**Kick-off: greenhouse roof washer with transfer platform**

Dirty glass costs growers light, and washing crews on roofs are slow and at risk. Greenhouse installers want a machine that washes a Venlo greenhouse from outside, roof after roof. They fit it to each grower's site and hand it over to one operator, who stays on the ground.

**The greenhouse**
- Roofs span 4.00 m at 22 degrees and are up to 300 m long. Gables are up to 100 m wide.
- The glass carries no load. The two gutters beside a roof carry 650 kg together, water included.
- Each gutter has a channel 42 mm wide, its floor 45 mm below the eaves. A wall 120 mm high closes the far end.
- At the gable the channel flares to 76 mm over its last 100 mm. An outlet box 480 mm long follows, with a sill 90 mm long, 4 mm below the gutter floor.
- Gutter floors lie 5.0 m above the ground, give or take 0.3 m.
- Gable posts stand at every gutter, and each takes 12 kN downward.
- The ground along the gable is unpaved and up to 200 mm out of level.
- Halfway along the gable are a 400 V, 32 A socket and a tap giving 35 l/min.

**What it must do**
- Brush both slopes of a roof in one pass, and sweep the gutters.
- Finish a 300 m roof, out and back, in 45 minutes. Change roofs in 2 minutes.
- Stop by itself at the roof's end and at an open vent.
- Carry two service people on the platform beside the washer.

**Business**
We plan 40 a year at a middle price: growers will compare it with a washing crew. We are a welding and sheet-metal shop. Welding jigs are fine, but casting patterns and press tools will not pay, and any mould must be simple.

The designer's answer:

## What the roof and the site demand

At 15 m/min, 300 m out and back takes 40 minutes. At 30 l/min that uses 1,200 l of water, nearly twice what the gutters may carry, so water must come through a hose. The glass bears nothing, so the washer straddles one ridge on four wheels in the two gutters.

| Choice | Taken | Rejected, and why |
|---|---|---|
| Hose and cable | Reels on the washer lay them down | Reels on the platform: the washer drags 115 kg of full hose and 47 kg of cable, about 790 N at friction 0.5. The drive has 620 N |
| Power | Reeling cable | Battery: 2.2 kWh a roof; ten roofs need some 150 kg, and the hose stays |
| Wheel drive | One motor, shafts to four wheels | Four motors: nothing keeps the two sides together |
| Roof brushes and reels | Oil motors on one pump | Electric gear motors: heavier at the brush ends, and a reel must hold its pull while stalled |
| Platform | Hung on the gable | Ground wheels: 200 mm out of level over 3.9 m moves a deck 5 m up by 256 mm |

## Keeping both sides together

The 30 mm treads have 12 mm of total play in the 42 mm channel. Over the 1,500 mm wheelbase, one side may lead the other by only 12/1,500 × 4,000 = 32 mm. One 0.55 kW brake motor therefore drives two linked 60:1 worm gearboxes in the top compartment. Four cardan shafts run from there to the wheels at 40 degrees. Input and output are parallel, so the wheels turn evenly.

Going out with nearly empty drums is the hardest case. The 10 bar brake valves put 19 N m on each reel: 157 N on the hose and 96 N on the cable. Rolling at 3 % of the 3.7 kN that the washer then weighs adds 110 N, about 360 N in all. A roller that turns against the travel adds up to 25 N m / 0.25 m = 100 N, so two make it about 560 N and leave little margin. A gutter brush adds 10 N m / 0.3 m = 33 N if it does the same; with the left one still to come that makes about 630 N, too much, so both must turn with the travel or the drive must grow. The motor gives 3.75 N m × 60 × 0.6 = 135 N m, and 620 N at the wheels' 200 mm radius needs 124.

The frame is a lattice of 6061-T6 tube: 28 × 3 chords, 20 × 2 web, 30 × 4 wheel forks and 32 × 4 reel bows. I estimate 70 MPa in the fork heads with full reels, still to be tested.

## Brushes, oil and water

A 500 mm roller lies along each slope, with a 360 mm disc brush behind it. A 50 cm³ orbital motor carries each roller's lower end on its own shaft, so the rollers need no gearbox. The 6 cm³ pump gives about 8.2 l/min at 1,400 rpm; the rollers need 7.8 l/min for 156 rpm.

The brush motors run in series. Two rollers at 37 bar, two discs at 14 and 8 of losses make 110 bar of the pump's 150. Reeling in adds 25.

Each reel gets 35 N m: 88 N of pull on the full hose drum and 290 N on the empty one. The end grips slip at 400 N.

The water pump and a 45 l float tank stand on the platform. Forty 1 mm jets wet the glass.

## Hanging the platform on the gable

Two wheels run on a top rail 470 mm outside the gable. The worst wheel carries half the platform (4.4 kN), half the full washer (2.7 kN) and two people at that end (2.3 kN): 9.4 kN.

- **Top rail, 80 × 120 × 4, S355:** 9.4 kN × 4 m / 4 over 50 cm³ is about 185 MPa at midspan, and tipping adds about 55 sideways. The wheels are 3,900 mm apart, so in line with a roof each stands 50 mm from a post and the rail hardly sags.
- **Axle, 25 mm, 42CrMo4:** 9.4 kN × 140 mm / 4 over 1,250 mm³ at the key seat is 263 MPa. Mild steel, at 235, would yield; this steel, quenched and tempered, bears about 750. But the axle turns under load and the key seat is a notch, so its fatigue life must be worked out, and the axle thickened if it falls short.
- **Tipping:** at most 14.6 kN m. Long legs take it to a bottom rail 4.19 m below the guide bearings, so the lower rollers push with 3.5 kN together, and the worse one with about 2.3 kN when both people stand at its end.
- **Drive:** each wheel has a self-locking 100:1 worm motor giving 1,400 N at 6 m/min.

The legs telescope in 100 mm steps, 400 mm longer or 600 mm shorter.

## Crossing from deck to gutter

Two ramps fold down across the outlet boxes and rest on the sills. Each actuator's pin runs in a slot, so no wheel load reaches the actuator. Two sensors read one flag per roof and are both on only within 1 to 5 mm of the line; the wheels have 6 mm a side.

The platform moves only with the washer docked and both ramps up. The washer leaves only in line with a roof and with both ramps down.

## Pieces and processes

| Family | Material | Process, and what it asks |
|---|---|---|
| Chords, forks, bows | 6061-T6 | Bent soft, notched, aged, TIG-welded in a jig |
| Tray, lid, steps, planks, roller guards | 5052-H32 | Laser and fold; inside radius 1.5 thicknesses |
| Deck frame, legs, struts | S235 | Sawn, drilled, MIG-welded, galvanised; closed tubes need vents |
| Railing, ladder, tracks, ramps | 6063-T6 | Sawn stock; bends made soft |
| Wheels | 6061-T6 plate, 20 mm | Laser-cut, reamed, broached |
| Treads | Natural rubber | One two-part mould serves all 160 a year |
| Cabinets | Stainless 304 | Folded, corners welded, powder coated |
| Gutter-brush hood sides | 5052-H32 | Spun |
| Splash guards | Polycarbonate | Bent hot; slots let them expand |
| Reel-guide carriages, lower rollers | Acetal | Milled; turned |

Motors, gearboxes, joints, bearings, valves, chains, brushes and switchgear are bought.

## Lines, sensors and stops

The reeling cable is 4 × 1.5 mm². Over 350 m it has 4.9 ohm a core, which leaves the pump motor 352 V when reeling in, 7 % under its 380 V. Motors are meant to run for long within 5 %, so its heat, and that of the cable wound on its drum, must be tested. A 2.5 mm² cable would add 12 kg of copper alone; it is the fallback.

Spring-leaf switches ahead of the wheels trip on the gutters' end walls. Four carbon rods feel for open vents. Emergency stops sit on both legs and on the pendant, all in reach of the ground, and also on the deck. Opening the deck's gate stops everything until the pendant resets it; only with the deck's selector at service can the washer creep, while its own buttons are held.

## Assembly and service

1. Weld the rails to the gable posts on site.
2. Bolt wheel sets and legs to the galvanised deck frame, then add planks, ramps, railing and pump set.
3. Lift the platform onto its rail and screw on the catch toes that reach under it.
4. Weld the washer frame. Fit gearing, wheels, oil unit, reels, cabinet, brushes and lid, then lift it in.

Worn brush rings slide off one by one once the roller is out and a collar is loosened.

## Check against the brief

| Target | Verdict |
|---|---|
| 300 m roofs | Met: 350 m of line, less three turns kept on each drum (under 4 m) |
| 100 m gable | Rail reaches by adding lengths, but 100 m grow 12 mm per 10 K, and expansion joints are not in the model yet; dragged supply lines to be tested |
| 650 kg on the gutters | Met by estimate: 500 kg plus 44 kg of water, which leaves 106 kg for the left brush |
| 12 kN a post | Not yet shown: about 11 kN at worst, with a wheel 150 mm past the last post, rails and arms included, but without the ladder's cage, the barriers, the larger deck and the left brush. The installer must check the post's bending |
| Gutter height ±0.3 m | Met by the legs; ladder and brace ropes are cut to suit |
| Ground 200 mm out of level | Met: the lowest point, the ladder, is 250 mm up |
| Brush both slopes | Partly missed: 1,960 of 2,092 mm, leaving 50 mm at the ridge and 82 mm at the eaves. The wheels stop at the far wall, so the rollers also miss about the last 1 m of the roof. Will growers accept these unwashed strips? |
| Sweep the gutters | Partly missed: one brush, on the right, so the leftmost gutter is never swept. It trails the wheels, so it also misses about the last 2.4 m at the far end. A left brush must be added; its current and its gap in the railing have to be worked out. Will growers accept the unswept end? |
| 45 minutes a roof | 40 by calculation; the drive's pull against the brushes is to be tested |
| Roof change in 2 minutes | About 80 s by calculation: 40 s travel, 18 s ramps, 20 s driving on and off; creeping into line to be tested |
| Stop at roof end and vents | To be tested |
| Two people on the deck | Wheels and rail carry them, the rail at about 240 MPa of 355; the axles' fatigue is to be worked out; planks and room beside the washer to be tested; guarding and the way past the washer fall short, see below |
| 32 A, 35 l/min | Met: about 17 A running, 30 l/min |
| One operator on the ground | Pendant, stops, plug and water coupling are in reach; a day's washing without climbing is to be tested |
| Middle price | Not costed; parts and hours must be set against a washing crew's price |

Weak spots I accept or must still settle:

- **Guarding:** the handrail's middle lies 1,081 mm above the gutter floor, which puts its top 1,100 above the deck, as EN ISO 14122-3 asks; at 1,020 it would be 61 short. The deck's front edge, toward the glass, has no railing. The 5 m ladder has no cage or fall arrest. Knee rail and toe board stop where the gutter brush passes, leaving 810 mm open below the handrail. These need solving before sale. The ladder needs a safety cage. The front edge and both brushes' gaps need barriers that open for the washer and lock shut before the gate can open, in the gaps beneath the docked brushes' arms, and the washer's creep at service must end short of them; fit and weight have to be worked out, as the worst post has only about 1 kN left.
- **No tie to the gutters:** a pull of 500 × 9.81 × 0.75/1.71 = 2.2 kN on an anchor eye tips the washer. The eyes serve only on the docked washer, and nothing ties it down there either, so they cannot yet be trusted to stop a fall. Catches on the deck must hold the washer down against the 6 kN of an arrested fall, and rail and posts must be checked for it. Over the deck's end such a fall would bring a post to about 11 + 6 = 17 kN, and it takes 12, so lanyards must be too short to let anyone past the railing. A wind gauge on the deck's cabinet calls the washer home. It must do so well before the wind limit is reached, as the way back takes up to 20 minutes, and that limit is still to be set.
- **Lower rollers:** they run near the ground, and bare they would draw fingers in against the bottom rail. Two folded 3 mm guards, screwed to each fork, fill the nip on both sides, 4 mm off the rail and 3.6 off the roller. What stays open there is under 8 mm wide, and the fork's arms close the guards at top and bottom.
- **Water failure:** the float tank lasts 90 s, so a pressure switch stops pump and washer.
- **Tight deck:** the cabinet door opens only 60 degrees behind the docked washer, and the way past the washer's end narrows to about 200 mm at the reel. Nobody fits through there, and beyond it the wheel forks bar the deck from front to back. The deck must grow at the back, between the gutter brushes, and take ladder and gate there; wheel loads, post loads and tipping must be worked out again.

To the buyer: the model that follows does not yet show the ladder's cage, the barriers, the hold-down, the larger deck with its way in at the back, the rails' expansion joints, or the left gutter brush. No machine can go out before these are in, the axles' fatigue life is worked out and the wind limit is set.

design.py (build123d, millimetres) builds the pieces and their assembly, and ends with product, the parts list, where each made piece names the folder of its shop programs. Part 1 of 7:

FILE: design.py
"""Greenhouse roof washer with its transfer platform, for a Venlo roof of 4.00 m span.

X runs along the gable, Y along the gutters toward the platform, Z up. The washer's sizes count from the gutter floor
under its middle, the platform's from the same level at the middle of the deck's front edge.
"""

import functools
import itertools
import math
from contextlib import contextmanager

from build123d import *


X, Y, Z = Vector(1, 0, 0), Vector(0, 1, 0), Vector(0, 0, 1)


def tube(d, wall):
    return {"type": "tube", "d": d, "wall": wall}


def box(w, h, wall):
    return {"type": "box", "w": w, "h": h, "wall": wall, "r": wall}


def flat(w, h):
    return {"type": "rect", "w": w, "h": h}


def between(a, b, part):
    return a + (b - a) * part


# ---------------------------------------------------------------- the roof
SPAN, PITCH = 4000, 22
GUTTER_X = SPAN / 2
GUTTER_Z = 5000  # above the ground
GUTTER_SLOT, GUTTER_W, GUTTER_DEEP, EAVES_Z = 42, 120, 60, 45
LEAD_IN_L, LEAD_IN_W, SILL_L = 100, 76, 90  # slot and ramp both flare where they meet; the ramp's tip lands on a sill
GABLE_Y, OUTLET_Y, ROOF_END_Y = -330, -810, -3900  # two roofs are drawn, and of their length only the start
RIDGE_Z = EAVES_Z + (GUTTER_X - GUTTER_W / 2) * math.tan(math.radians(PITCH))
SLOPE = Plane((0, 0, RIDGE_Z), x_dir=X.rotate(Axis.Y, PITCH), z_dir=Z.rotate(Axis.Y, PITCH))
DOWN, OUT = SLOPE.x_dir, SLOPE.z_dir  # down the glass, and square to it
GLASS_T, GLASS_TOP, BAR_TOP = 4, 2, 4  # above the slope that free bristles reach; crank and hanger rod press them up to 15 further
RIM_Z, END_WALL_H = EAVES_Z + GLASS_TOP - GLASS_T, 120
WASHER_Y, DOCKED_Y = -1850, 890

# ---------------------------------------------------------------- washer: lattice frame
# With full reels the fork heads bear 70 MPa and the bows 61, of 115 beside a weld; a 6 kN fall on an anchor eye takes the chords to 91.
CHORD, WEB, FORK, STAND = tube(28, 3), tube(20, 2), tube(30, 4), tube(32, 4)
BRUSH_TUBE = tube(FORK["d"], 2)
TUBE_BEND = 65
BASE_Y, BASE_Z = 360, 760  # the reel stand's two lower tubes
STAND_X, STAND_HALF, STAND_TOP, STAND_FLAT = 1965, 250, 1225, 95
REEL_Y = -40
FORK_X, FORK_HEAD_X, FORK_Z, FORK_HEEL_Y = 70, 130, 260, 420
NOSE_TOP, NOSE_FOOT = Vector(FORK_X, 925, 480), Vector(FORK_X, 975, FORK_Z)
FORK_PATH = [Vector(FORK_HEAD_X, BASE_Y, BASE_Z), NOSE_TOP, NOSE_FOOT, Vector(FORK_X, FORK_HEEL_Y, FORK_Z), Vector(FORK_X, BASE_Y, BASE_Z)]
FORK_POST_Y, TIE_Z = 610, 670
BOW_SIDE = [Vector(0, BASE_Y, BASE_Z), Vector(STAND_HALF, BASE_Y, BASE_Z), Vector(STAND_HALF, REEL_Y + STAND_FLAT, STAND_TOP)]
BOW_PATH = [*BOW_SIDE, Vector(STAND_HALF, REEL_Y - STAND_FLAT, STAND_TOP), Vector(STAND_HALF, -BASE_Y, BASE_Z), Vector(0, -BASE_Y, BASE_Z)]
INNER_X, OUTER_X = STAND_X - STAND_HALF, STAND_X + STAND_HALF
APEX = Vector(408, 486, 1790)
CHORD_FOOT = between(Vector(GUTTER_X - FORK_HEAD_X, BASE_Y, BASE_Z), Vector(GUTTER_X - FORK_X, NOSE_TOP.Y, NOSE_TOP.Z), 0.56)
SPLAY = (CHORD_FOOT.Y - APEX.Y) / (CHORD_FOOT.X - APEX.X)


def in_truss(x, z):
    """A point in the upright plane of a leg's truss."""
    return Vector(x, APEX.Y + (x - APEX.X) * SPLAY, z)


TOP_CHORD, BOTTOM_CHORD = (APEX, CHORD_FOOT), (in_truss(306, 1510), in_truss(GUTTER_X - FORK_X, FORK_Z))
POST_X = (755, 1206, 1646)
BRACE_Z = ((1482, 1522), (1158, 1158), (810, 810), (469, 642))  # where each brace meets the bottom chord and the top chord
STEP_X, STEP_W, STEP_T, STEP_SKIRT, STEP_SEAM = 1030, 190, 3, 60, 1
STEP_Z = BRACE_Z[1][0] + WEB["d"] / 2
SENSOR_BOX, SENSOR_BOX_HOLES, SENSOR_BOX_Z = (100, 36, 26), 80, STEP_Z - 36
BEAM, BEAM_Y, BEAM_Z, DUCT_TOP_Z = box(80, 40, 2), -95, 1145, 1560
CROSS_T, CROSS_W, CROSS_H, CROSS_LIP = 4, 310, 80, 48
CROSS_Z = BEAM_Z - BEAM["h"] / 2
PAD, PAD_L, PAD_HOLES = flat(25, 16), 120, 90
NOSE_T, NOSE_L, NOSE_DEEP, NOSE_CAP, NOSE_CAP_TURN = 3, 240, 45, 40, 50
BEND = 1.5  # inside radius of folded sheet, in thicknesses
THIN = 2  # guards and covers
EDGE = 0.5  # lead-in on turned ends and bores
TIGHT = 0.02
CLEAR = {3: 3.4, 4: 4.5, 5: 5.5, 6: 6.6, 8: 9, 10: 11, 12: 13.5, 16: 17.5}
COARSE = {3: 0.5, 4: 0.7, 5: 0.8, 6: 1, 8: 1.25, 10: 1.5, 12: 1.75, 16: 2}
TAP_DEEP = {d: 2 * d for d in COARSE}
TAPPING_D, PILOT, TAPPING_CLEAR = 4.8, 3.8, 5.5
RIVET_NUT = {6: (9, 12), 8: (11, 14), 10: (13, 16)}  # diameter and length
END_WASHER_D, END_WASHER_T, HEAD_HOLE = 26, 3, 14
# Sleeves are welded into tubes so that a bolt clamps solid metal
BOW_SLEEVE, FRAME_SLEEVE, ARM_SLEEVE, LEG_SLEEVE, STRUT_SLEEVE, SLEEVE_GAP = (12, 32), (16, 30), (16, 40), (25, 100), (25, 79.6), 0.1

# ---------------------------------------------------------------- washer: top compartment
TRAY_T, TRAY_Z, TRAY_TOP, TRAY_FLOOR_X, TRAY_TILT, TRAY_LIP = 4, 1492, 1800, 284, 75, 26
TRAY_CORNER = (160, 365)  # the floor's corners are open for the cardan shafts
LID_T, LID_Y, LID_FLAT, LID_SCREW = 2, 468, 416, (392, 380)
FLOOR_Z = TRAY_Z + TRAY_T
GEAR_Y, GEAR_Z, WORM_OFFSET, WORM_RATIO, GEAR_FEET = 395, 1570, 50, 60, (64, 70)  # size 50 worm gearboxes
LINK_D, COUPLING_Y, COUPLING_D, COUPLING_L, COUPLING_GAP, COUPLING_PIN = 19, (-50, 305), 40, 66, 16, 20  # jaw couplings of size 19
LINK_FROM, LINK_TO = COUPLING_Y[0] + COUPLING_GAP / 2, COUPLING_Y[1] - COUPLING_GAP / 2
PUMP_AT, PUMP_FEET = (188, -175), (160, 140)  # 2.2 kW motor with gear pump
CAPACITOR_AT, CAPACITOR = (-190, 14), (50, 114)
FAN_AT, FAN, FAN_BORE, FAN_HOLES, GRILLE_SLOT, GRILLE_PITCH = (0, 150), (120, 38), 116, 105, 8, 13  # it blows down through the floor
AIR_SLOT, AIR_SLOT_PITCH, AIR_SLOTS, AIR_SLOT_UP = (50, 10), 60, 15, 279  # the air comes in under the lid's eaves
TANK_AT, TANK, TANK_T, TANK_FEET = (-185, -180), (190, 300, 165), 2, 200  # 8 litres of oil
TANK_FILLER, TANK_RETURN, TANK_SWITCH, TANK_PORT = (0, -90), (0, 10), (0, 100), 30
TANK_OUTLET, SPIGOT, SPIGOT_BORE = (120, 33), [(26, 0, 6), (19, 6, 30)], 15  # low in the side wall, for a 3/4 inch suction hose
COOLER_AT, COOLER, COOLER_FEET, COOLER_PORTS, COOLER_STUB = (190, 260), (170, 76, 60), 50, 124, (20, 24)
VALVE_AT, VALVE_FEET = (-190, 170), (100, 160)
ANCHOR_AT, LAMP_AT, TRAY_GLANDS = (130, 215), (380, 235), ((-230, 235), (265, 235))  # on the tray's sloping walls: along Y, and up
TRAY_GLAND_D, SPLITTER, SPLITTER_HOLES, ANCHOR_BACKING = 50, (70, 110, 36), 80, (140, 90, 6)

# ---------------------------------------------------------------- washer: wheels and cardan shafts
WHEEL_Y, WHEEL_D, RIM_D, WHEEL_T, TREAD_W, TREAD_LIP = 750, 400, 376, 20, 30, 8
WHEEL_Z = WHEEL_D / 2
SPOKES_Y, SPOKE_W, SPOKE_FORK_R, WHEEL_HUB_R, WHEEL_RIM_W = 6, 14, 100, 40, 14
SHAFT_D, COLLAR_D, RING_W = 25, 32, 24  # bearing units of 25 bore; hubs and spacers slide on, H7 on h7
KEY_W, KEY_H, KEY_DEEP, KEYWAY_TO = 8, 7, 4, 15.8  # DIN 6885 for a shaft of 25
BLOCK_H, BLOCK_FOOT = 29, 10  # light pillow block KP005
UPPER_JOINT, LOWER_JOINT = Vector(170, GEAR_Y, GEAR_Z), Vector(1860, WHEEL_Y, WHEEL_Z)
YOKE_D, YOKE_L, YOKE_SEAT, YOKE_PIN, CROSS_PIN, PIN_D = 42, 54, 28, 41, 10, 8
CARDAN = tube(30, 2.5)
CARDAN_WAY = (LOWER_JOINT - UPPER_JOINT).normalized()
CARDAN_L = (LOWER_JOINT - UPPER_JOINT).length - 2 * YOKE_SEAT
CARDAN_PLAY = 2  # each way, in a slot at the upper pin, for a telescopic shaft
CARDAN_SLOT = (YOKE_PIN - YOKE_SEAT, PIN_D + 2 * CARDAN_PLAY, PIN_D + 0.1)  # middle, length and width
TRUNNION = X.cross(CARDAN_WAY).normalized()
RING_FACE = FORK_X - RING_W / 2
AXLE_END = LOWER_JOINT.X + YOKE_SEAT - GUTTER_X
AXLE = [(SHAFT_D, AXLE_END, -RING_FACE), (COLLAR_D, -RING_FACE, -WHEEL_T / 2), (SHAFT_D, -WHEEL_T / 2, RING_FACE + RING_W + 3)]
AXLE_KEY = (0, 18)  # middle and length
AXLE_SPACER = [(COLLAR_D, 0, RING_FACE - WHEEL_T / 2)]

# ---------------------------------------------------------------- washer: brushes (sizes down the slope, across, and off the glass)
BRUSH_D, BRUSH_W, BRUSH_FROM, BRUSH_RING, BRUSH_RINGS, BRUSH_TUFTS = 500, 250, 30, 98, 20, 20
STACK_L, RING_COLLAR_L, KEY_STRIP, PLUG_WELDS = BRUSH_RING * BRUSH_RINGS, 20, flat(16, 5), 10
CORE, CORE_L = tube(100, 3), STACK_L + 2 * RING_COLLAR_L
RING_COLLAR, RING_BORE, SET_SCREW = [(124, *(k * RING_COLLAR_L / 2 for k in (-1, 1)))], CORE["d"] + 0.4, (8, 12)
ROLLER_HUB = [(CORE["d"], 0, 8), (CORE["d"] - 2 * CORE["wall"] - 0.5, 8, 40)]
ROLLER_STUB = [(SHAFT_D + 3 * TIGHT, 0, 40), (COLLAR_D, 40, 52), (SHAFT_D, 52, 80)]  # pressed into its hub
SIDE_Y, ARCH_U, KICK_U, BUMPER_X, ARCH_FOOT, ARCH_KNEE, ARCH_TOP, ARCH_FLAT = 323, -5, 2120, 2263, 381, 470, 575, 190
KICK = SLOPE.from_local_coords((KICK_U, 0, BRUSH_W))
BUMPER = SLOPE.to_local_coords(Vector(BUMPER_X, SIDE_Y, KICK.Z))
SIDE_RUN = [Vector(ARCH_U, SIDE_Y, ARCH_FOOT), Vector(ARCH_U, SIDE_Y, BRUSH_W), Vector(KICK_U, SIDE_Y, BRUSH_W), BUMPER]
ARCH_RUN = [Vector(ARCH_U, SIDE_Y, ARCH_FOOT), Vector(ARCH_U, SIDE_Y, ARCH_KNEE), Vector(ARCH_U, ARCH_FLAT, ARCH_TOP)]
SIDE_PATH, ARCH_PATH = ([*run, *(Vector(p.X, -p.Y, p.Z) for p in run[::-1])] for run in (SIDE_RUN, ARCH_RUN))
PLATE_T, HEAD_U, HEAD_W, HEAD_TOP, FOOT_U = 8, 10, 150, 610, 2058
FLANGE_HOLES, ORBIT_HOLES, ORBIT_PILOT, ORBIT_FLANGE, ORBIT_SHAFT = 75, 106.4, 82.5, 14, 66  # KFL005; SAE A two-bolt face
JACK_U, JACK_W, JACK_L, JACK_T, JACK_BOSS = 100, 880, 500, 6, [(35, 0, 24)]
STRAP, STRAP_X, STRAP_SET = flat(40, 6), 1966, 25
STRAP_U = (STRAP_X - OUT.X * BRUSH_W) / DOWN.X
STRAP_Z = SLOPE.from_local_coords((STRAP_U, 0, BRUSH_W)).Z
SPRAY, SPRAY_FROM, SPRAY_L, JETS, JET_D = tube(18, 3), 90, 1820, 10, 1
SPRAY_THREAD, SPRAY_THREAD_L = 14, 12  # M14 x 1
SPRAY_LUG, SPRAY_LUGS = (40, 14, 6), (150, 700, 1670)  # they hold the tube off the frame, so that valve and spanner turn beside it
SPRAY_W = BRUSH_W - (FORK["d"] + SPRAY["d"]) / 2 - SPRAY_LUG[1]
GUARD_T, GUARD_L, GUARD_PEAK, GUARD_KNEE, GUARD_TOP, GUARD_FLAT, GUARD_BEND = 2, 1800, 180, 400, 530, 190, 20
GUARD_HOLES, GUARD_SLOTS, GUARD_SLOT_L = (-250, 250), (-800, 800), 9  # the slots let the polycarbonate grow and shrink on its frame
GUARD_SCREWS = sorted(GUARD_HOLES + GUARD_SLOTS)
DISC_U, DISC_Y, DISC_D, DISC_H, DISC_T, DISC_HOLES = 960, 430, 360, 230, 6, 45
DISC_MOTOR_L, DISC_SEAT, DISC_HUB = 118, 30, 55
DISC_W = BRUSH_W + FORK["d"] / 2

# ---------------------------------------------------------------- washer: reels and their guides
REEL_Z = STAND_TOP + STAND["d"] / 2 + PAD["h"] + BLOCK_H
REEL_RIM, REEL_R, REEL_HALF, REEL_SPOKE, REEL_SPOKES = tube(22, 2), 448, 163, tube(18, 1.5), 8
HUB_D, HUB_L, HUB_SEAT = 70, 58, 18
REEL_HUB = [(HUB_D, 0, HUB_L - 8), (40, HUB_L - 8, HUB_L)]
DRUM_T, HOSE_DRUM, CABLE_DRUM, HOSE_COIL, CABLE_COIL, HOSE_D, CABLE_D = 2, 220, 380, 820, 610, 20, 12  # the coils hold 350 m each
DRUM_L, COIL_L = 2 * REEL_HALF - 2, 2 * REEL_HALF - REEL_SPOKE["d"] - 2
SWIVEL_THREAD, SWIVEL_PITCH, SWIVEL_X = 20.955, 1.814, 236  # G1/2
REEL_SHAFT = [(SHAFT_D, -300, SWIVEL_X), (18, SWIVEL_X, SWIVEL_X + 4), (SWIVEL_THREAD, SWIVEL_X + 4, SWIVEL_X + 18)]
SWIVEL, SLIP_RING = (42, 88), (70, 100)
REEL_BORE, REEL_BORE_FROM, REEL_OUTLET, REEL_KEY, NIPPLE_D, NIPPLE_THREAD_L, NIPPLE_L = 13, 116, 125, (-200, 80), 12, 8, 24
NIPPLE_BORE, UNION_NUT, UNION_DEEP = 8, (27, 20), 12  # across flats and length of a G1/2 swivel nut
FITTING_D, FITTING_RUN, FITTING_BEND, FITTING_TURN, FERRULE = 16, 16, 20, 135, (28, 40)
JUNCTION, JUNCTION_UP, JUNCTION_GLAND = (50, 40, 50), 33, 50  # its gland's axis above the nipple, and its reach
DRUM_SLOT, DRUM_SLOT_L, SENSOR_GAP = 34, 130, 4
WIDE_WASHER = (37, 13, 3)  # ISO 7093 M12
CHAIN_PITCH, CHAIN_W, TOOTH_W, MOTOR_TEETH, REEL_TEETH, GUIDE_TEETH = 12.7, 11.3, 7.2, 19, 45, 27  # ISO 08B
LONG_CHAIN_X, SHORT_CHAIN_X = 1788, 1762
REEL_MOTOR, SPINDLE, GUIDE_RODS, REEL_SENSOR = (59, 856), (395, 850), ((365, 930), (425, 930)), (-170, 905)  # Y and Z, for chains of 102 and 76 links
MOTOR_LEAN = 30  # the motor's slots lead away from both other sprockets
MOTOR_UP, MOTOR_ACROSS = (way.rotate(Axis.X, -MOTOR_LEAN) for way in (Z, Y))
GUIDE_IN, GUIDE_OUT = INNER_X + STAND["d"] / 2, OUTER_X - STAND["d"] / 2
GUIDE_L = GUIDE_OUT - GUIDE_IN - 2 * PLATE_T
GUIDE_TOP, GUIDE_FOOT, GUIDE_BACK, GUIDE_TRAVEL, GUIDE_ROD_D, GUIDE_COVER_T = 960, 812, 448, 140, 16, 2
LEG_BOLTS = [(between(a, b, (z - a.Z) / (b.Z - a.Z)).Y, z) for a, b, z in ((*BOW_PATH[1:3], 870), (*BOW_PATH[1:3], 935), (*BOW_PATH[4:2:-1], 870))]
COVER_SCREW_Y, GUARD_BOLTS = 395, ((-60, 950), (190, 950))
JOURNAL_D, BUSH_D, NUT_D, NUT_L, HOSE_LEAD, CABLE_LEAD = 15, 21, 32, 40, 12, 7
CARRIAGE_T, CARRIAGE_BORE, CARRIAGE_BACK, CARRIAGE_FOOT = 80, 16.25, 458, 822  # as long on its rods as the spindle lies below them, so that it cannot cock
HOLDER_T, HOLDER_BOLTS, FAIRLEAD_Z, FAIRLEAD_HOLES, HOLDER_SLOT = 4, (832, 852), 1070, 96, (44, -62, 42)  # the slot's width, and its ends from the fairlead's middle
FAIRLEAD_ROLLER, UPRIGHT_ROLLERS, LEVEL_ROLLERS = 28, (26, 26), (34, 56)  # off the middle, and out from the holder
CARRIAGE = [(348, CARRIAGE_FOOT), (CARRIAGE_BACK, CARRIAGE_FOOT), (CARRIAGE_BACK, 862), (442, 862), (442, 947), (348, 947)]
CHAIN_GUARD = [(310, 940), (300, 975), (75, 1350), (15, 1400), (-95, 1400), (-150, 1340), (-120, 940)]
ARM_SCREW_Z = 1180

# ---------------------------------------------------------------- washer: feelers, gutter brush and cabinet
FEELER_D, FEELER_L, FEELER_Z, FEELER_X, FEELER_WING, FEELER_T, FEELER_TURN = 16, 1000, 520, 1060, 205, 4, 48
FEELER_HALF, FEELER_SCREW, U_BOLT_AT, U_BOLT_D, U_BOLT_LEG = 200, 63, 10, 6, 30
SWITCH_HOLES = 40
SWEEP_Y, SWEEP_D, SWEEP_Z = 1410, 600, 296
HOOD_R, HOOD_HALF, HOOD_T, HOOD_SIDE_T, HOOD_HEM, HOOD_EYE, HOOD_KEY_HOLE = 318, 95, 2, 4, -70, 40, 18
HOOD_CROWN, HOOD_FLAT_R, HOOD_DISH, HOOD_LAP, HOOD_BLEND = 55, 260, 30, 10, 16  # the sides are dished, and lap under the crown
SWEEP_FEET, SWEEP_COVER, SWEEP_GLAND, SWEEP_HUB, SWEEP_SEAT = (70, 70), (140, 220, 330), (60, -88), 30, 8
ARM, ARM_Z, ARM_FROM, ARM_TO, ARM_BOLTS = tube(40, 3), 670, 715, 1470, (745, 865)
CLAMP_AT, CLAMP_H, CLAMP_EAR, CLAMP_BOLTS, SADDLE_T = (0.70, 0.86), 30, 10, 54, 5  # parts of the way down the fork's upper tube
BAR_PATH = [Vector(-235, 0, 55), Vector(-175, 0, 0), Vector(175, 0, 0), Vector(235, 0, 55)]
BAR_Z = 715
CABINET_T, DOOR_RIM, CONTROL_HOLE, LAMP_HOLE = 1.5, 20, 22.5, 25
WASHER_BOX, WASHER_BOX_X, WASHER_BOX_Y, WASHER_BOX_BOLTS = (400, 420, 200), 1430, -200, 300
DECK_BOX, DECK_BOX_Y, DECK_BOX_BOLTS = (550, 550, 230), 1890, 300
RAIL_ROWS, DIN_L, DECK_DIN_L, BOARD_ROW = (125, -5), 380, 530, -135
BOX_EARTH, DOOR_EARTH, STEP_EARTH, PEDESTAL_EARTH = (130, -135), (-150, -150), 110, (-150, 120)
DOOR_SEAL, DOOR_SEAL_W, DOOR_SQUEEZE, DOOR_GAP = 6, 10, 2, 2  # the walls' edges press a third into the foam
DOOR_OFF = CABINET_T + DOOR_SEAL - DOOR_SQUEEZE
DOOR_HINGE, DOOR_SWING, DOOR_HINGE_IN = (12, 60, 14), 95, 80  # barrel, length and leaf
LOCK_IN, LOCK_GRIP, LOCK_TURN, TONGUE, KEEPER_D = (45, 100), 40, 90, (34, 18, 3), 6  # from the side wall and from top and floor; the tongue turns in under a screw
BOARD, BOARD_HOLES, BOARD_HOLE_D, BOARD_CHANNEL, STANDOFF_H, TERMINAL_H = (100, 70, 1.6), (90, 60), 3.2, 17, 10, 10
WASHER_CONTROLS = {"Stop button": [(60, 10)], "Main switch": [(40, -90)], "Selector": [(145, 100), (145, 10), (145, -80), (-60, -90)],
                   "Push button": [(-110, 10), (-60, 10), (-10, 10)], "Fault lamp": [(-90, 110)]}
DECK_CONTROLS = {"Stop button": [(-60, 125)], "Main switch": [(-170, 125)], "Selector": [(40, 125)], "Fault lamp": [(140, 125)]}  # in the right wall: up, and from the back
GLANDS, GLAND_PITCH, GLAND_THREAD_L, GLAND_PLAY = {"Cable gland": (20, 24, 13), "Small gland": (12, 15, 6.5)}, 1.5, 9, 0.3  # thread, across flats, thickest cable
ANTENNA_IN, ANTENNA_L = (50, 110), 200  # from the side wall and from the back
WIND_SPOT = Vector(ANTENNA_IN[0] - DECK_BOX[0] / 2, DECK_BOX[1] / 2, ANTENNA_IN[1])  # on the deck cabinet's top, across from the antenna


def gland_row(count, pitch, z):
    return [(pitch * (k - (count - 1) / 2), z) for k in range(count)]


WASHER_GLANDS = {"Cable gland": gland_row(7, 48, 45), "Small gland": gland_row(4, 48, 164)}  # one for each cable
DECK_GLANDS = {"Cable gland": gland_row(6, 60, 55), "Small gland": gland_row(15, 26, 150)}  # one for each cable
DEVICE_KNOB = 12

# ---------------------------------------------------------------- platform: deck
DECK_L, DECK_W, DECK_Z, FRAME_H = 5060, 1900, -7, 200
FRAME = box(40, 40, 4)
FRAME_TOP, FRAME_LOW = DECK_Z - FRAME["h"] / 2, DECK_Z - FRAME_H + FRAME["h"] / 2
FRAME_FRONT, FRAME_REAR, FRAME_END = FRAME["w"] / 2, DECK_W - FRAME["w"] / 2, (DECK_L - FRAME["w"]) / 2
CROSS_L = DECK_W - 2 * FRAME["w"]
SCREW_TUBES, LEG_TUBES, STAY_X, VENT_D = (875, 2150), (1750, 2150), (480, 1240), 10
PLANKS, PLANK_T, PLANK_SKIRT, PLANK_HOLE, PLANK_PITCH, PLANK_ROW, DRAIN_ROW = 5, 3, 35, 28, 125, 125, 75
PLANK_W = CROSS_L / PLANKS
PLANK_Y = [FRAME["w"] + PLANK_W * (k + 0.5) for k in range(PLANKS)]
DECK_TOP = DECK_Z + PLANK_T
TRACK = RAMP = {"type": "channel", "w": 50, "h": 25, "wall": 4}
TRACK_FROM, TRACK_TO, RAMP_L, RAMP_TAPER = -150, 1860, 600, 35
WHEEL_STOP, WHEEL_STOP_H, WHEEL_STOP_Y = box(60, 30, 4), 100, 1865  # climbing both takes 415 N m, and the drive has 240
DOCK_EARLY, DOCK_BRACKET = 20, (60, 265, 3)  # the washer counts as docked from this far short of its place up to the wheel stops
DOCK_SENSOR = Vector(GUTTER_X + 115, DOCKED_Y + WHEEL_Y + PAD_L / 2 - DOCK_EARLY, FORK_Z - (FORK["d"] + PAD["h"]) / 2)  # it sees the left rear wheel's bright bearing pad
RAMP_PIVOT, RAMP_CRANK, ACTUATOR_FOOT, RAMP_SWING = Vector(0, -200, -25), Vector(0, -151, -121), Vector(0, 330, -110), 90
ACTUATOR_STROKE, OVERTRAVEL = 150, 4  # its own end switches stop it with the ramp upright, and this far past level
CRANK_SLOT, KEEL_H = 9, 30  # the pin runs on in the lever's slot once the ramp has landed, on a sill up to 20 high or low
LEVER_T, CHEEK_T, PIVOT_D, PIVOT_HOLE, KNUCKLE = 10, 6, 10, 10.2, [(22, -25.5, 25.5)]
CHEEK_HALF, SHELF_Y = TRACK["w"] / 2 + 1, (TRACK_FROM + 10, -10)
DRIP_X, DRIP_Y, DRIP_L = 1480, 300, 500

# ---------------------------------------------------------------- platform: railing, ladder and what stands on the deck
POST, POST_TOP, RAILING, RAILING_Z, RAILING_BEND = box(40, 40, 4), 1121, tube(30, 3), (1081, 581), 90  # the handrail's top is 1100 above the deck, EN ISO 14122-3
REAR_POSTS, SIDE_POSTS, LOOP_Y, LOOP_JOINT = (540, 1450, 2300), (500, 1220, 1760), 130, 400
RAILING_X, RAILING_Y = (DECK_L + POST["w"]) / 2, DECK_W + POST["w"] / 2
RAIL_END, GAP_X = REAR_POSTS[2] + POST["w"] / 2, REAR_POSTS[1] + POST["w"] / 2
SIDE_RAIL_PATH = [Vector(RAIL_END, RAILING_Y, 0), Vector(RAILING_X, RAILING_Y, 0), Vector(RAILING_X, LOOP_JOINT, 0)]
LOOP_PATH = [Vector(0, y, z) for y, z in ((LOOP_JOINT, RAILING_Z[0]), (LOOP_Y, RAILING_Z[0]), (LOOP_Y, RAILING_Z[1]), (LOOP_JOINT, RAILING_Z[1]))]
GATE_FROM, GATE_TO, GATE_GAP = SIDE_POSTS[1] + POST["w"] / 2, SIDE_POSTS[2] - POST["w"] / 2, 10  # the way in from the ladder, 500 wide
GATE_HINGE, GATE_HINGE_Z, GATE_SWING, HAND_GAP = (20, 100, 35), (620, 920), 90, 50  # the gap at its tip is that of EN ISO 14122-3
GATE_STOP, GATE_STOP_Z, GATE_LAP = (80, 6), 770, 10  # height and sheet; it laps past the middle of the gate's tube
CORNER_RAIL_PATH = [*SIDE_RAIL_PATH[:2], Vector(RAILING_X, GATE_TO, 0)]
GATE_ROOT, GATE_TIP = GATE_TO - GATE_GAP - POST["w"], GATE_FROM + HAND_GAP + RAILING["d"] / 2
GATE_HINGE_X = RAILING_X + (POST["w"] + GATE_HINGE[0]) / 2 + EDGE  # outside its post, so that it swings clear of the docked washer
GATE_X = GATE_HINGE_X + GATE_HINGE[0] / 2 + EDGE  # its inner face
GATE_PATH = [Vector(0, y, z) for y, z in ((GATE_ROOT, RAILING_Z[0]), (GATE_TIP, RAILING_Z[0]), (GATE_TIP, RAILING_Z[1]), (GATE_ROOT, RAILING_Z[1]))]
TOE = flat(3, 100)
STILE, RUNG, LADDER_X, LADDER_W, LADDER_TOP, LADDER_L, RUNG_PITCH, RUNGS = box(25, 60, 2), box(30, 30, 3), 2880, 360, 1000, 5750, 280, 20
LADDER_ARM_Y, LADDER_ARM_L, LADDER_LOW_Z, HAND_POST_X, HAND_POST_TOP = FRAME_REAR, 560, -2500, 2640, 1200
LADDER_HOOK = [Vector(0, y, z) for y, z in ((0, 0), (0, 50), (-70, 50), (-70, -10))]
LADDER_BRACKET, TOE_ROOM = flat(25, 30), 150  # behind the rungs, EN ISO 14122-4
LADDER_Y = LADDER_ARM_Y - FRAME["w"] / 2 - TOE_ROOM - RUNG["w"] / 2
RUNG_Z = [LADDER_TOP - 200 - k * RUNG_PITCH for k in range(RUNGS)]
SHIELD_L, SHIELD_T, SHIELD_OFF, SHIELD_Z, STAPLE_Z = 1780, 2, 0.5, RUNG_Z[13] + RUNG["h"] / 2, RUNG_Z[16]  # it hangs on a rung, and is locked to another
STAPLE, STAPLE_EYE, STAPLE_HOLE, SHACKLE_D, SHACKLE_R = (24, 50, 6), 38, 10, 6, 13
PEDESTAL_W, PEDESTAL_D, PEDESTAL_H, PEDESTAL_T, PEDESTAL_FEET = 440, 200, 550, 3, 250
PEDESTAL_Y, PEDESTAL_LIP, PEDESTAL_SCREWS = DECK_BOX_Y - 2 - PEDESTAL_D / 2, 36, (PEDESTAL_W - 40, 170)
SKID_Y, SKID_L, SKID_HALF, SKID_H, SKID_T, SKID_FEET = 520, 780, 330, 30, 4, 375
TABLE_Y, TABLE, TABLE_Z, TABLE_LEG_X, TABLE_T = 350, (760, 430), 540, 305, 3
WATER_PUMP_AT, WATER_PUMP_FEET, FLOAT_TANK_AT, FLOAT_TANK_FEET = (110, 350), (140, 190), (0, 740), (300, 180)
HANDLE, HANDLE_L, HANDLE_OUT, HANDLE_DROP, TABLE_BAR_L = tube(25, 2), 560, 260, 18, 860
SUCTION_D = 32  # a 1 inch hose
GAUGE_PORT, GAUGE_THREAD, GAUGE_PITCH, GAUGE_DEEP = Vector(-230, -112, 170), 13.157, 1.337, 13  # G1/4, in a valve cap of the water pump
PRESSURE_SWITCH = (24, 60, 9)  # across flats, height and length of thread
CONTROL_BOX, CONTROL_LID, CONTROL_GLAND = (360, 220, 170), 20, (-130, 120)  # it stands on the hand rail, and reaches outward
PENDANT, HOLSTER, GROUND_Z = (70, 300, 58), (80, 68, 54), 1100 - GUTTER_Z  # pendant and stop stations are worked from the ground
STOP_STATION, STOP_STATION_HOLES, STOP_PLATE = (72, 72, 56), 50, (110, 100, 5)
EYE_X, FILTER_X, FILTER_PORT = (700, 1600), -900, 23

# ---------------------------------------------------------------- platform: legs and running gear
LEG_X, LEG_Y, LEG_JOINT_Z, LEG_FOOT_Z = 1950, 340, -2900, -4560
UPPER_LEG, LOWER_LEG, STUB, LOW_BEAM, SLEEVE, SLIDER = box(150, 100, 4), box(140, 90, 4), box(80, 80, 3), box(80, 100, 3), box(80, 80, 4), box(70, 70, 4)
LOWER_LEG_L, LEG_HOLE_PITCH, LEG_BOLT_Z, BRACE_TOP_Z, BRACE_FOOT_Z, LOW_BEAM_Z = 2860, 100, (-2760, -2260), -400, -4260, -4450
SUPPLY_PLATE, SUPPLY_X, SUPPLY_Z, SUPPLY_PITCH, SUPPLY_HOLES = (240, 350, 5), 1470, -4120, 120, 50  # plug and coupling are reached from the ground
SUPPLY_Y, STORM_EYE_Z = LEG_Y + LOW_BEAM["w"] / 2 - 10, -3610
PIN_PLAY = 0.5  # the bolts through the telescopic tubes are shear pins: their lock nuts stop short
BED_T, BED_X, BED_Y = 12, (1730, 2170), (-185, 420)
BED_Z = DECK_Z - FRAME_H - BED_T
HEAD, HEAD_BOLTS = (250, 140, 12), (210, 90)
STUB_L, STUB_FOOT, FRONT_STUB_X, LUG_T = 260, (130, 130, 8), 1400, 8
STRUT, STRUT_TOP, STRUT_FOOT = box(70, 70, 3), Vector(0, 1745, -390), Vector(0, 470, -2660)
RAIL, RAIL_Y, RAIL_FROM, RAIL_L, RAIL_ARM, OVERRUN = box(80, 120, 4), 140, -2300, 4300, box(50, 80, 4), 200
RAIL_ARM_END, RAIL_KNEE, KNEE_REACH = RAIL_Y + 15, box(50, 50, 4), 440
RAIL_WHEEL_D, RAIL_WHEEL_W, HIGH_BLOCK_H, HIGH_BLOCK_HOLES, HIGH_BLOCK_Y, HIGH_RING_W = 150, 60, 80, 105, 70, 34  # UCPH205
AXLE_Z = BED_Z - HIGH_BLOCK_H
RAIL_TOP = AXLE_Z - RAIL_WHEEL_D / 2
RAIL_GEAR_Y, RAIL_GEAR_FEET, RAIL_RATIO = -70, (150, 90), 100
HIGH_FACE = HIGH_BLOCK_Y - HIGH_RING_W / 2
RAIL_AXLE = [(SHAFT_D, RAIL_GEAR_Y - RAIL_Y - 45, -HIGH_FACE), (COLLAR_D, -HIGH_FACE, -RAIL_WHEEL_W / 2), (SHAFT_D, -RAIL_WHEEL_W / 2, HIGH_FACE + HIGH_RING_W + 3)]
RAIL_KEYS = ((0, 50), (RAIL_GEAR_Y - RAIL_Y, 50))
RAIL_WHEEL, RAIL_SPACER = [(RAIL_WHEEL_D, -RAIL_WHEEL_W / 2, RAIL_WHEEL_W / 2)], [(COLLAR_D, 0, HIGH_FACE - RAIL_WHEEL_W / 2)]
COUNTER_X, COUNTER_D, COUNTER_W, COUNTER_PLAY = 1810, 47, 14, 10  # bearings 6204, set 10 wider than the rail
COUNTER_POST = [(60, 0, 140), (26, 140, 180), (20, 180, 180 + COUNTER_W)]
COUNTER_Y = (RAIL_Y - (RAIL["w"] + COUNTER_D) / 2, RAIL_Y + (RAIL["w"] + COUNTER_D) / 2 + COUNTER_PLAY)
CATCH_X, CATCH_T, CATCH_PLAY, CATCH_Y, CATCH_TOE_H, CATCH_BOLTS = 1736, 12, 4, (50, 260), 48, (212, 244)  # it keeps the platform on its rail if a counter bearing fails
CATCH_TOE_Z = RAIL_TOP - RAIL["h"] - CATCH_PLAY
END_SENSOR, FLAG_Y, SENSOR_D, HOMING = (2090, RAIL_Y), -160, 18, 3
FLAG, RAIL_STOP_L = (60, RAIL_ARM["h"], 12), 75  # roof flags and rail stops end equally high over the rail
SENSOR_EARLY = 7  # a sensor switches 5 to 9 before the flag's edge reaches its axis
ROOF_SENSORS = [(GUTTER_X + k * (FLAG[0] / 2 + SENSOR_EARLY - HOMING), FLAG_Y) for k in (1, -1)]  # both see one flag only within 1 to 5 of the line; the wheels have 6
LOW_RAIL, ROLLER_D, ROLLER_L, ROLLER_PIN_D, ROLLER_BORE, ROLLER_FORK_T, ROLLER_REACH = box(60, 120, 4), 100, 240, 20, 20.25, 6, 66
LOW_ROLLER, ROLLER_PIN = [(ROLLER_D, -ROLLER_L / 2, ROLLER_L / 2)], [(ROLLER_PIN_D, -ROLLER_L / 2 - 0.5, ROLLER_L / 2 + 0.5)]
NIP_T, NIP_GAP, NIP_IN, NIP_SIDE, NIP_SCREWS = 3, 4, 32, 55, (160, 70)  # roller guards: sheet, gap to the rail, lip's end and inner face from the roller's axis
NIP_BACK = ROLLER_REACH + ROLLER_FORK_T / 2  # the fork's rear face
SLEEVE_L, SLEEVE_BOLTS, SLEEVE_LOCK, SLIDER_L = 400, 300, 25, 900
SLIDER_X = LEG_X - (SLEEVE["w"] - SLIDER["w"]) / 2 + SLEEVE["wall"]
SLEEVE_Z = LEG_FOOT_Z - SLEEVE["h"] / 2
ROLLER_Y = GABLE_Y + LOW_RAIL["w"] + ROLLER_D / 2
SLIDER_FROM = ROLLER_Y + ROLLER_REACH + ROLLER_FORK_T / 2


# ================================================================ features that many pieces share

PIECES, MAKERS = {}, {}
EXTRUDED, SHEET, PLATE, STAINLESS, STEEL = "aluminium 6063-T6", "aluminium 5052-H32", "aluminium 6061-T6", "stainless steel 304", "mild steel S235"
RAIL_STEEL, SITE_PAINT, BRISTLE = "structural steel S355", "light grey paint", "nylon bristle"
LATTICE = PLATE


def listed(entry):
    def note(make):
        folder = make.__name__.removeprefix("make_")
        name = folder.replace("_", " ").capitalize()
        PIECES[name] = entry if "bought" in entry else {"folder": folder, **entry}
        MAKERS[name] = functools.cache(make)
        return MAKERS[name]
    return note


def made(material, finish=None, **words):
    return listed({"material": material, "finish": finish or {STEEL: "zinc steel", STAINLESS: "stainless steel"}.get(material, "aluminium"), **words})


def bought(what, finish, grams=None, material="steel", **words):
    return listed({"bought": what, "finish": finish, "material": material, **({"grams": grams} if grams else {}), **words})


def tapped(d, starts, way, depth, pitch=None):
    return [{"male": False, "d": d, "pitch": pitch or COARSE[d], "from": list(Vector(p)), "to": list(Vector(p) + way * depth)} for p in starts]


def corners(size, z=0, middle=(0, 0)):
    return [Vector(middle[0] + i * size[0] / 2, middle[1] + j * size[1] / 2, z) for i in (1, -1) for j in (1, -1)]


def pair(pitch, way=X, middle=(0, 0, 0)):
    return [Vector(middle) + way * (k * pitch / 2) for k in (1, -1)]


def ring_of(radius, count, z=0):
    return [Vector(radius, 0, z).rotate(Axis.Z, 360 * k / count) for k in range(count)]


def rod(d, a, b, mode=Mode.ADD):
    a, b = Vector(a), Vector(b)
    with Locations(Plane(a, z_dir=b - a)):
        Cylinder(d / 2, (b - a).length, align=(Align.CENTER, Align.CENTER, Align.MIN), mode=mode)


def barrel(d, z0, z1, mode=Mode.ADD):
    rod(d, (0, 0, z0), (0, 0, z1), mode)


def holes(d, starts, way, depth=None):
    """Holes from each start along way, or 60 to both sides of it."""
    with Locations(*[Plane(Vector(p) + way * (depth / 2 if depth else 0), z_dir=way) for p in starts]):
        Cylinder(d / 2, depth or 120, mode=Mode.SUBTRACT)


def block(xs, ys, zs, radius=0, mode=Mode.ADD):
    """A block between two values on each axis; radius rounds its upright edges."""
    with BuildSketch(Plane.XY.offset(zs[0])) as plan:
        with Locations((sum(xs) / 2, sum(ys) / 2)):
            RectangleRounded(xs[1] - xs[0], ys[1] - ys[0], radius) if radius else Rectangle(xs[1] - xs[0], ys[1] - ys[0])
    extrude(plan.sketch, zs[1] - zs[0], dir=Z, mode=mode)


def about(size):
    return -size / 2, size / 2


def plate(points, t, radius=0, on=Plane.XY, mode=Mode.ADD):
    with BuildSketch(on) as outline:
        with BuildLine():
            FilletPolyline(*points, radius=radius, close=True) if radius else Polyline(*points, close=True)
        make_face()
    extrude(outline.sketch, t, dir=on.z_dir, mode=mode)


def symmetric(points):
    """An outline from its right half."""
    return [*points, *((-x, y) for x, y in points[::-1] if x)]


def slots(length, width, middles, turn=0, on=Plane.XY, depth=40):
    with BuildSketch(on) as cut:
        with Locations(*middles):
            SlotOverall(length, width, rotation=turn)
    extrude(cut.sketch, depth / 2, both=True, mode=Mode.SUBTRACT)


def perforate(d, middles, t):
    with BuildSketch() as cut:
        with Locations(*middles):
            Circle(d / 2)
    extrude(cut.sketch, t, dir=Z, mode=Mode.SUBTRACT)


def stock_section(stock, on):
    kind, wall = stock["type"], stock.get("wall")
    with BuildSketch(on) as s:
        if kind in ("tube", "round"):
            Circle(stock["d"] / 2)
            if wall:
                Circle(stock["d"] / 2 - wall, mode=Mode.SUBTRACT)
        elif kind == "box":
            RectangleRounded(stock["w"], stock["h"], stock["r"])
            Rectangle(stock["w"] - 2 * wall, stock["h"] - 2 * wall, mode=Mode.SUBTRACT)
        elif kind == "channel":
            Rectangle(stock["w"], stock["h"], align=(Align.CENTER, Align.MIN))
            with Locations((0, wall)):
                Rectangle(stock["w"] - 2 * wall, stock["h"], align=(Align.CENTER, Align.MIN), mode=Mode.SUBTRACT)
        else:
            Rectangle(stock["w"], stock["h"])
    return s.sketch


def length_of(stock, start, end, start_face=None, end_face=None, vents=False):
    """Stock along X; a face is the outward normal of a mitred end. Vents let the zinc through a closed tube."""
    extra = [200 * (face is not None) for face in (start_face, end_face)]
    extrude(stock_section(stock, Plane.YZ.offset(start - extra[0])), end - start + sum(extra), dir=X)
    for x, face in ((start, start_face), (end, end_face)):
        if face is not None:
            split(bisect_by=Plane((x, 0, 0), z_dir=face), keep=Keep.BOTTOM)
    if vents:
        holes(VENT_D, [(x, 0, -stock["h"] / 2) for x in (start + 35, end - 35)], Z, stock["wall"] + 1)


def bent(stock, path, radius=TUBE_BEND):
    with BuildLine() as line:
        for k, (a, b) in enumerate(itertools.pairwise(path)):
            way = (b - a).normalized()
            start = a if k == 0 else turn_end
            if k == len(path) - 2:
                Line(start, b)
                break
            onward = (path[k + 2] - b).normalized()
            tangent = radius * math.tan(math.radians(way.get_angle(onward)) / 2)
            turn_end = b + onward * tangent
            Line(start, b - way * tangent)
            TangentArc(b - way * tangent, turn_end, tangent=way)
    sweep(stock_section(stock, Plane(path[0], z_dir=path[1] - path[0])), path=line.wire())


def lying(a, b, chord_way):
    """The place of a straight member from a to b, with the tube that it starts on in its own XZ plane."""
    way = (b - a).normalized()
    return Plane(a, x_dir=way, z_dir=chord_way - way * chord_way.dot(way))


def notched(stock, start, end):
    """A lattice member, notched for the tube at each end; start and end are (node, that tube's way, its diameter)."""
    place = lying(start[0], end[0], start[1])
    with BuildPart() as p:
        length_of(stock, 0, (end[0] - start[0]).length)
        for node, way, d in (start, end):
            holes(d, [place.to_local_coords(node)], place.to_local_coords(place.origin + way).normalized())
    return p.part


def sheet_section(points, t, on=Plane.XZ, radius=None):
    """Sheet seen edge on, along a centre line that is drawn on a plane."""
    points, middle = [Vector(p) for p in points], (radius or BEND * t) + t / 2
    ways = [(b - a).normalized() for a, b in itertools.pairwise(points)]
    with BuildSketch(on) as s:
        with BuildLine():
            for side in (t / 2, -t / 2):
                start = points[0] + Z.cross(ways[0]) * side
                for corner, (way, onward) in zip(points[1:], itertools.pairwise(ways)):
                    tangent = middle * math.tan(math.radians(way.get_angle(onward)) / 2)
                    turn = corner - way * tangent + Z.cross(way) * side
                    Line(start, turn)
                    start = corner + onward * tangent + Z.cross(onward) * side
                    TangentArc(turn, start, tangent=way)
                Line(start, points[-1] + Z.cross(ways[-1]) * side)
            for end, way in ((points[0], ways[0]), (points[-1], ways[-1])):
                Line(*pair(t, Z.cross(way), end))
        make_face()
    return s.sketch


def folded(points, t, length, on=Plane.XZ, radius=None):
    """Sheet folded along a centre line, half its length to each side of the plane."""
    extrude(sheet_section(points, t, on, radius), length / 2, both=True)


def flange_plane(a, b, t, angle, base=Plane.XY):
    """The axis of a bend at the edge from a to b, which has the sheet on its left, and the flange's underside."""
    a, b, up = base.from_local_coords(a), base.from_local_coords(b), base.z_dir
    back = (a - b).normalized()
    axis = Axis((a + b) / 2 + up * (t + BEND * t if angle > 0 else -BEND * t), back * math.copysign(1, angle))
    turned = [v.rotate(axis, abs(angle)) for v in ((a + b) / 2 - axis.position, back, up)]
    return axis, Plane(axis.position + turned[0], x_dir=turned[1], z_dir=turned[2])


def flange(a, b, t, angle, outline, base=Plane.XY):
    """Bends a flange up or down; outline is its length, or its right half from the bend outward."""
    axis, face = flange_plane(a, b, t, angle, base)
    half = (Vector(b) - Vector(a)).length / 2
    edge = [base.from_local_coords((*p, z)) for p, z in ((a, 0), (b, 0), (b, t), (a, t))]
    revolve(Face(Wire.make_polygon(edge)), axis, abs(angle))
    plate(symmetric([(half, 0), *(outline if isinstance(outline, list) else [(half, outline)])]), t, on=face)
    return face


def pan(w, h, deep, t):
    """A box folded up from one sheet; outside sizes."""
    turn = t + BEND * t  # the corners of the cabinets are welded shut; those welds are not drawn
    floor = [(w / 2 - turn, -h / 2 + turn), (w / 2 - turn, h / 2 - turn), (-w / 2 + turn, h / 2 - turn), (-w / 2 + turn, -h / 2 + turn)]
    plate(floor, t)
    for k, side in enumerate((h, w, h, w)):
        flange(floor[k], floor[(k + 1) % 4], t, 90, [(side / 2 - t - 0.3, turn), (side / 2 - t - 0.3, deep - turn)])


def revolved(points, mode=Mode.ADD):
    with BuildSketch(Plane.XZ) as s:
        with BuildLine():
            Polyline(*points, close=True)
        make_face()
    revolve(s.sketch, Axis.Z, mode=mode)


def sector(radii, zs, angles, mode=Mode.ADD):
    with BuildSketch(Plane.XZ.rotated((0, 0, min(angles)))) as s:
        with Locations((sum(radii) / 2, sum(zs) / 2)):
            Rectangle(radii[1] - radii[0], zs[1] - zs[0])
    revolve(s.sketch, Axis.Z, max(angles) - min(angles), mode=mode)


def contour(steps):
    """The outside of a turned piece as (radius, z), from its steps (diameter, from, to); both ends are chamfered."""
    (r0, z0), *rest, (r1, z1) = [(d / 2, z) for d, *ends in steps for z in ends]
    return [(r0 - EDGE, z0), (r0, z0 + EDGE), *rest, (r1, z1 - EDGE), (r1 - EDGE, z1)]


def turned(steps, bore=0):
    (_, low, _), (_, _, high), r = steps[0], steps[-1], bore / 2
    inside = [(r + EDGE, high), (r, high - EDGE), (r, low + EDGE), (r + EDGE, low)] if bore else [(0, high), (0, low)]
    revolved([*contour(steps), *inside])


def keyway(z0, z1, to=KEYWAY_TO, w=KEY_W):
    block((0, to), about(w), (z0, z1), mode=Mode.SUBTRACT)


def keyseat(middle, length):
    slots(length, KEY_W, [(0, middle)], 90, Plane.YZ.offset(SHAFT_D / 2), 2 * KEY_DEEP)


def fitted_key(z0, z1, d=SHAFT_D, w=KEY_W, proud=KEY_H - KEY_DEEP):
    block((0, d / 2 + proud), about(w), (z0, z1))


def finned_motor(d, a, b, cowl=60):
    """An IEC motor's ribbed frame from a to b, where its fan cowl ends."""
    a, b = Vector(a), Vector(b)
    way = (b - a).normalized()
    with BuildSketch(Plane(a, z_dir=way)) as ribs:
        Circle(d / 2 - 10)
        with PolarLocations(d / 2 - 8, 20):
            Rectangle(14, 4)
    extrude(ribs.sketch, (b - a).length - cowl, dir=way)
    rod(d, b - way * cowl, b)


def tufts(root, tip, count, width):
    """Bunches of bristle that fan out from a root circle."""
    with BuildSketch() as s:
        Circle(root)
        with PolarLocations(0, count):
            Polygon((root - 2, -1.5), (tip, -width / 2), (tip, width / 2), (root - 2, 1.5), align=None)
        Circle(tip, mode=Mode.INTERSECT)
    return s.sketch


# ================================================================ standard parts

HEXAGON = {3: 2.5, 4: 3, 5: 4, 6: 5, 8: 6, 10: 8, 12: 10, 16: 14}

CAP_HEAD = {3: 5.5, 4: 7, 5: 8.5, 6: 10, 8: 13, 10: 16, 12: 18, 16: 24}
BUTTON_HEAD = {4: (7.6, 2.2), 5: (9.5, 2.75), 6: (10.5, 3.3), 8: (14, 4.4)}
NUT = {6: (10, 5.2), 8: (13, 6.8), 10: (16, 8.4), 12: (18, 10.8), 16: (24, 14.8)}


def hexagon(across, z0, z1, mode=Mode.ADD):
    with BuildSketch(Plane.XY.offset(z0)) as s:
        RegularPolygon(across / 2, 6, major_radius=False)
    extrude(s.sketch, z1 - z0, dir=Z, mode=mode)


def make_cap_screw(d, length):
    with BuildPart() as p:
        turned([(d, -length, 0), (CAP_HEAD[d], 0, d)])
        hexagon(HEXAGON[d], 0.45 * d, d, Mode.SUBTRACT)
    return p.part


def make_button_screw(d, length, head, high):
    with BuildPart() as p:
        revolved([(0, -length), (d / 2 - 0.6, -length), (d / 2, 0.6 - length), (d / 2, 0), (head / 2, 0), (head / 2, 0.15 * high), (0.45 * head, 0.4 * high), (0.22 * head, high), (0, high)])
        hexagon(0.55 * d, 0.4 * high, high, Mode.SUBTRACT)
    return p.part


def make_set_screw(d, length):
    with BuildPart() as p:
        turned([(d, -length, 0)])
        hexagon(d / 2, -d / 2, 0, Mode.SUBTRACT)
    return p.part


def make_tapping_screw(length):
    with BuildPart() as p:
        revolved([(0, -length), (0.5, -length), (TAPPING_D / 2, 3.84 - length), (TAPPING_D / 2, 0), (4.55, 0), (4.55, 2.3), (3.05, 4), (0, 4)])
        block(about(4.4), about(0.9), (2, 4), mode=Mode.SUBTRACT)
        block(about(0.9), about(4.4), (2, 4), mode=Mode.SUBTRACT)
    return p.part


def make_nut(d, locking):
    across, high = NUT[d]
    with BuildPart() as p:
        hexagon(across, 0, high)
        if locking:
            revolved([(0, high), (0.47 * across, high), (0.4 * across, high + 0.3 * d), (0, high + 0.3 * d)])
        holes(d, [(0, 0, 0)], Z)
    return p.part


def make_round_part(steps, bore=0):
    with BuildPart() as p:
        for step in steps:
            barrel(*step)
        if bore:
            holes(bore, [(0, 0, 0)], Z)
    return p.part


def make_key(length):
    with BuildPart() as p:
        with BuildSketch(Plane.YZ.offset(SHAFT_D / 2 - KEY_DEEP)):
            SlotOverall(length, KEY_W, rotation=90)
        extrude(amount=KEY_H)
    return p.part


def standard(name, what, make, *sizes, **words):
    PIECES.setdefault(name, {"bought": what, "finish": "stainless steel", **words})
    MAKERS.setdefault(name, functools.cache(lambda: make(*sizes)))
    return name


def cap(d, length):
    return standard(f"Cap screw M{d}x{length}", f"ISO4762 M{d}x{length}", make_cap_screw, d, length)


def button(d, length):
    return standard(f"Button screw M{d}x{length}", f"ISO7380 M{d}x{length}", make_button_screw, d, length, *BUTTON_HEAD[d])


def tapping(length):
    return standard(f"Tapping screw {length}", f"TAPPING {TAPPING_D}x{length}", make_tapping_screw, length)


def nut(d):
    return standard(f"Nut M{d}", f"ISO4032 M{d}", make_nut, d, False)


def lock_nut(d):
    return standard(f"Lock nut M{d}", f"ISO7040 M{d}", make_nut, d, True)


def clinch_nut():
    return standard("Clinch nut M6", "CLINCH M6", make_round_part, [(8.7, -0.9, 0), (11, 0, 4)], 6)


def rivet_nut(d):
    outside, length = RIVET_NUT[d]  # without its flush head and the bulge behind the wall
    return standard(f"Rivet nut M{d}", f"stainless rivet nut M{d}, flush head", make_round_part, [(outside, -length, 0)], d, material=STAINLESS, threads=tapped(d, [(0, 0, 0)], -Z, length))


def earth_stud():
    return standard("Earth stud", "STUD M6x16", make_round_part, [(6, 0, 16)])


def threaded_rod(d, length):
    return standard(f"Threaded rod M{d}", f"ROD M{d}x{length}", make_round_part, [(d, -length, 0)])


def set_screw(d, length):
    return standard(f"Set screw M{d}x{length}", f"ISO4026 M{d}x{length}", make_set_screw, d, length)


def pin(d, length):
    return standard(f"Pin {d}x{length}", f"ISO2338 {d}x{length}", make_round_part, [(d, 0, length)])


def key(length):
    return standard(f"Key {length}", f"parallel key DIN 6885 A {KEY_W}x{KEY_H}x{length}", make_key, length, material="steel")


# ================================================================ washer: lattice frame

def arch_path(chord):
    return [Vector(-chord[1].X, chord[1].Y, chord[1].Z), Vector(-chord[0].X, chord[0].Y, chord[0].Z), *chord]


def other_hand(path):
    return [Vector(p.X, -p.Y, p.Z) for p in path]


def node(line, d, x=None, y=None, z=None):
    """A place on a straight tube: the point at that x, y or z, the tube's way and its diameter."""
    a, b = line
    part = next((v - u) / (w - u) for v, u, w in zip((x, y, z), a, b) if v is not None)
    return between(a, b, part), (b - a).normalized(), d


TRUSS_POSTS = [(node(BOTTOM_CHORD, CHORD["d"], x=x), node(TOP_CHORD, CHORD["d"], x=x)) for x in POST_X]
TRUSS_BRACES = [(node(BOTTOM_CHORD, CHORD["d"], z=low), node(TOP_CHORD, CHORD["d"], z=high)) for low, high in BRACE_Z]
FORK_POST = (node(FORK_PATH[3:1:-1], FORK["d"], y=FORK_POST_Y), node(FORK_PATH[:2], FORK["d"], y=FORK_POST_Y))
FORK_TIE = (node(other_hand(FORK_PATH[3:]), FORK["d"], z=TIE_Z), node(FORK_PATH[3:], FORK["d"], z=TIE_Z))


def chord(line, fork_way):
    with BuildPart() as p:
        bent(CHORD, arch_path(line))
        for k in (1, -1):
            holes(FORK["d"], [(k * line[1].X, line[1].Y, line[1].Z)], Vector(k * fork_way.X, fork_way.Y, fork_way.Z).normalized())
    return p.part


@made(LATTICE)
def make_top_chord():
    return chord(TOP_CHORD, Vector(FORK_HEAD_X - FORK_X, NOSE_TOP.Y - BASE_Y, NOSE_TOP.Z - BASE_Z))


@made(LATTICE)
def make_bottom_chord():
    return chord(BOTTOM_CHORD, Y)


@made(LATTICE)
def make_upper_post():
    return notched(WEB, *TRUSS_POSTS[0])


@made(LATTICE)
def make_middle_post():
    return notched(WEB, *TRUSS_POSTS[1])


@made(LATTICE)
def make_lower_post():
    return notched(WEB, *TRUSS_POSTS[2])


@made(LATTICE)
def make_apex_brace():
    return notched(WEB, *TRUSS_BRACES[0])


@made(LATTICE)
def make_step_brace():
    return notched(WEB, *TRUSS_BRACES[1])


@made(LATTICE)
def make_knee_brace():
    return notched(WEB, *TRUSS_BRACES[2])


@made(LATTICE)
def make_foot_brace():
    return notched(WEB, *TRUSS_BRACES[3])


def mirrored(part, plane):
    with BuildPart() as p:
        mirror(part, about=plane)
    return p.part


@made(LATTICE)
def make_right_fork():
    with BuildPart() as p:
        bent(FORK, FORK_PATH)
        holes(STAND["d"], [between(FORK_PATH[0], FORK_PATH[-1], 0.5)], X)
    return p.part


@made(LATTICE)
def make_left_fork():
    return mirrored(make_right_fork(), Plane.XZ)


@made(LATTICE)
def make_right_fork_post():
    return notched(WEB, *FORK_POST)


@made(LATTICE)
def make_left_fork_post():
    return mirrored(make_right_fork_post(), Plane.XZ)


@made(LATTICE)
def make_fork_tie():
    return notched(WEB, *FORK_TIE)


@made(LATTICE)
def make_right_bow():
    with BuildPart() as p:
        bent(STAND, BOW_PATH)
        holes(BOW_SLEEVE[0] + SLEEVE_GAP, [(STAND_HALF, y, z) for y, z in LEG_BOLTS], X)
    return p.part


@made(LATTICE)
def make_left_bow():
    return mirrored(make_right_bow(), Plane.YZ)


def sleeve_steps(sleeve):
    return [(sleeve[0], *about(sleeve[1]))]


def crush_sleeve(sleeve, bolt):
    with BuildPart() as p:
        turned(sleeve_steps(sleeve), CLEAR[bolt])
    return p.part


@made(PLATE)
def make_bow_sleeve():
    return crush_sleeve(BOW_SLEEVE, 6)


@made(PLATE)
def make_frame_sleeve():
    return crush_sleeve(FRAME_SLEEVE, 10)


@made(PLATE)
def make_arm_sleeve():
    return crush_sleeve(ARM_SLEEVE, 10)


@made(STEEL)
def make_leg_sleeve():
    return crush_sleeve(LEG_SLEEVE, 16)


@made(STEEL)
def make_strut_sleeve():
    return crush_sleeve(STRUT_SLEEVE, 16)
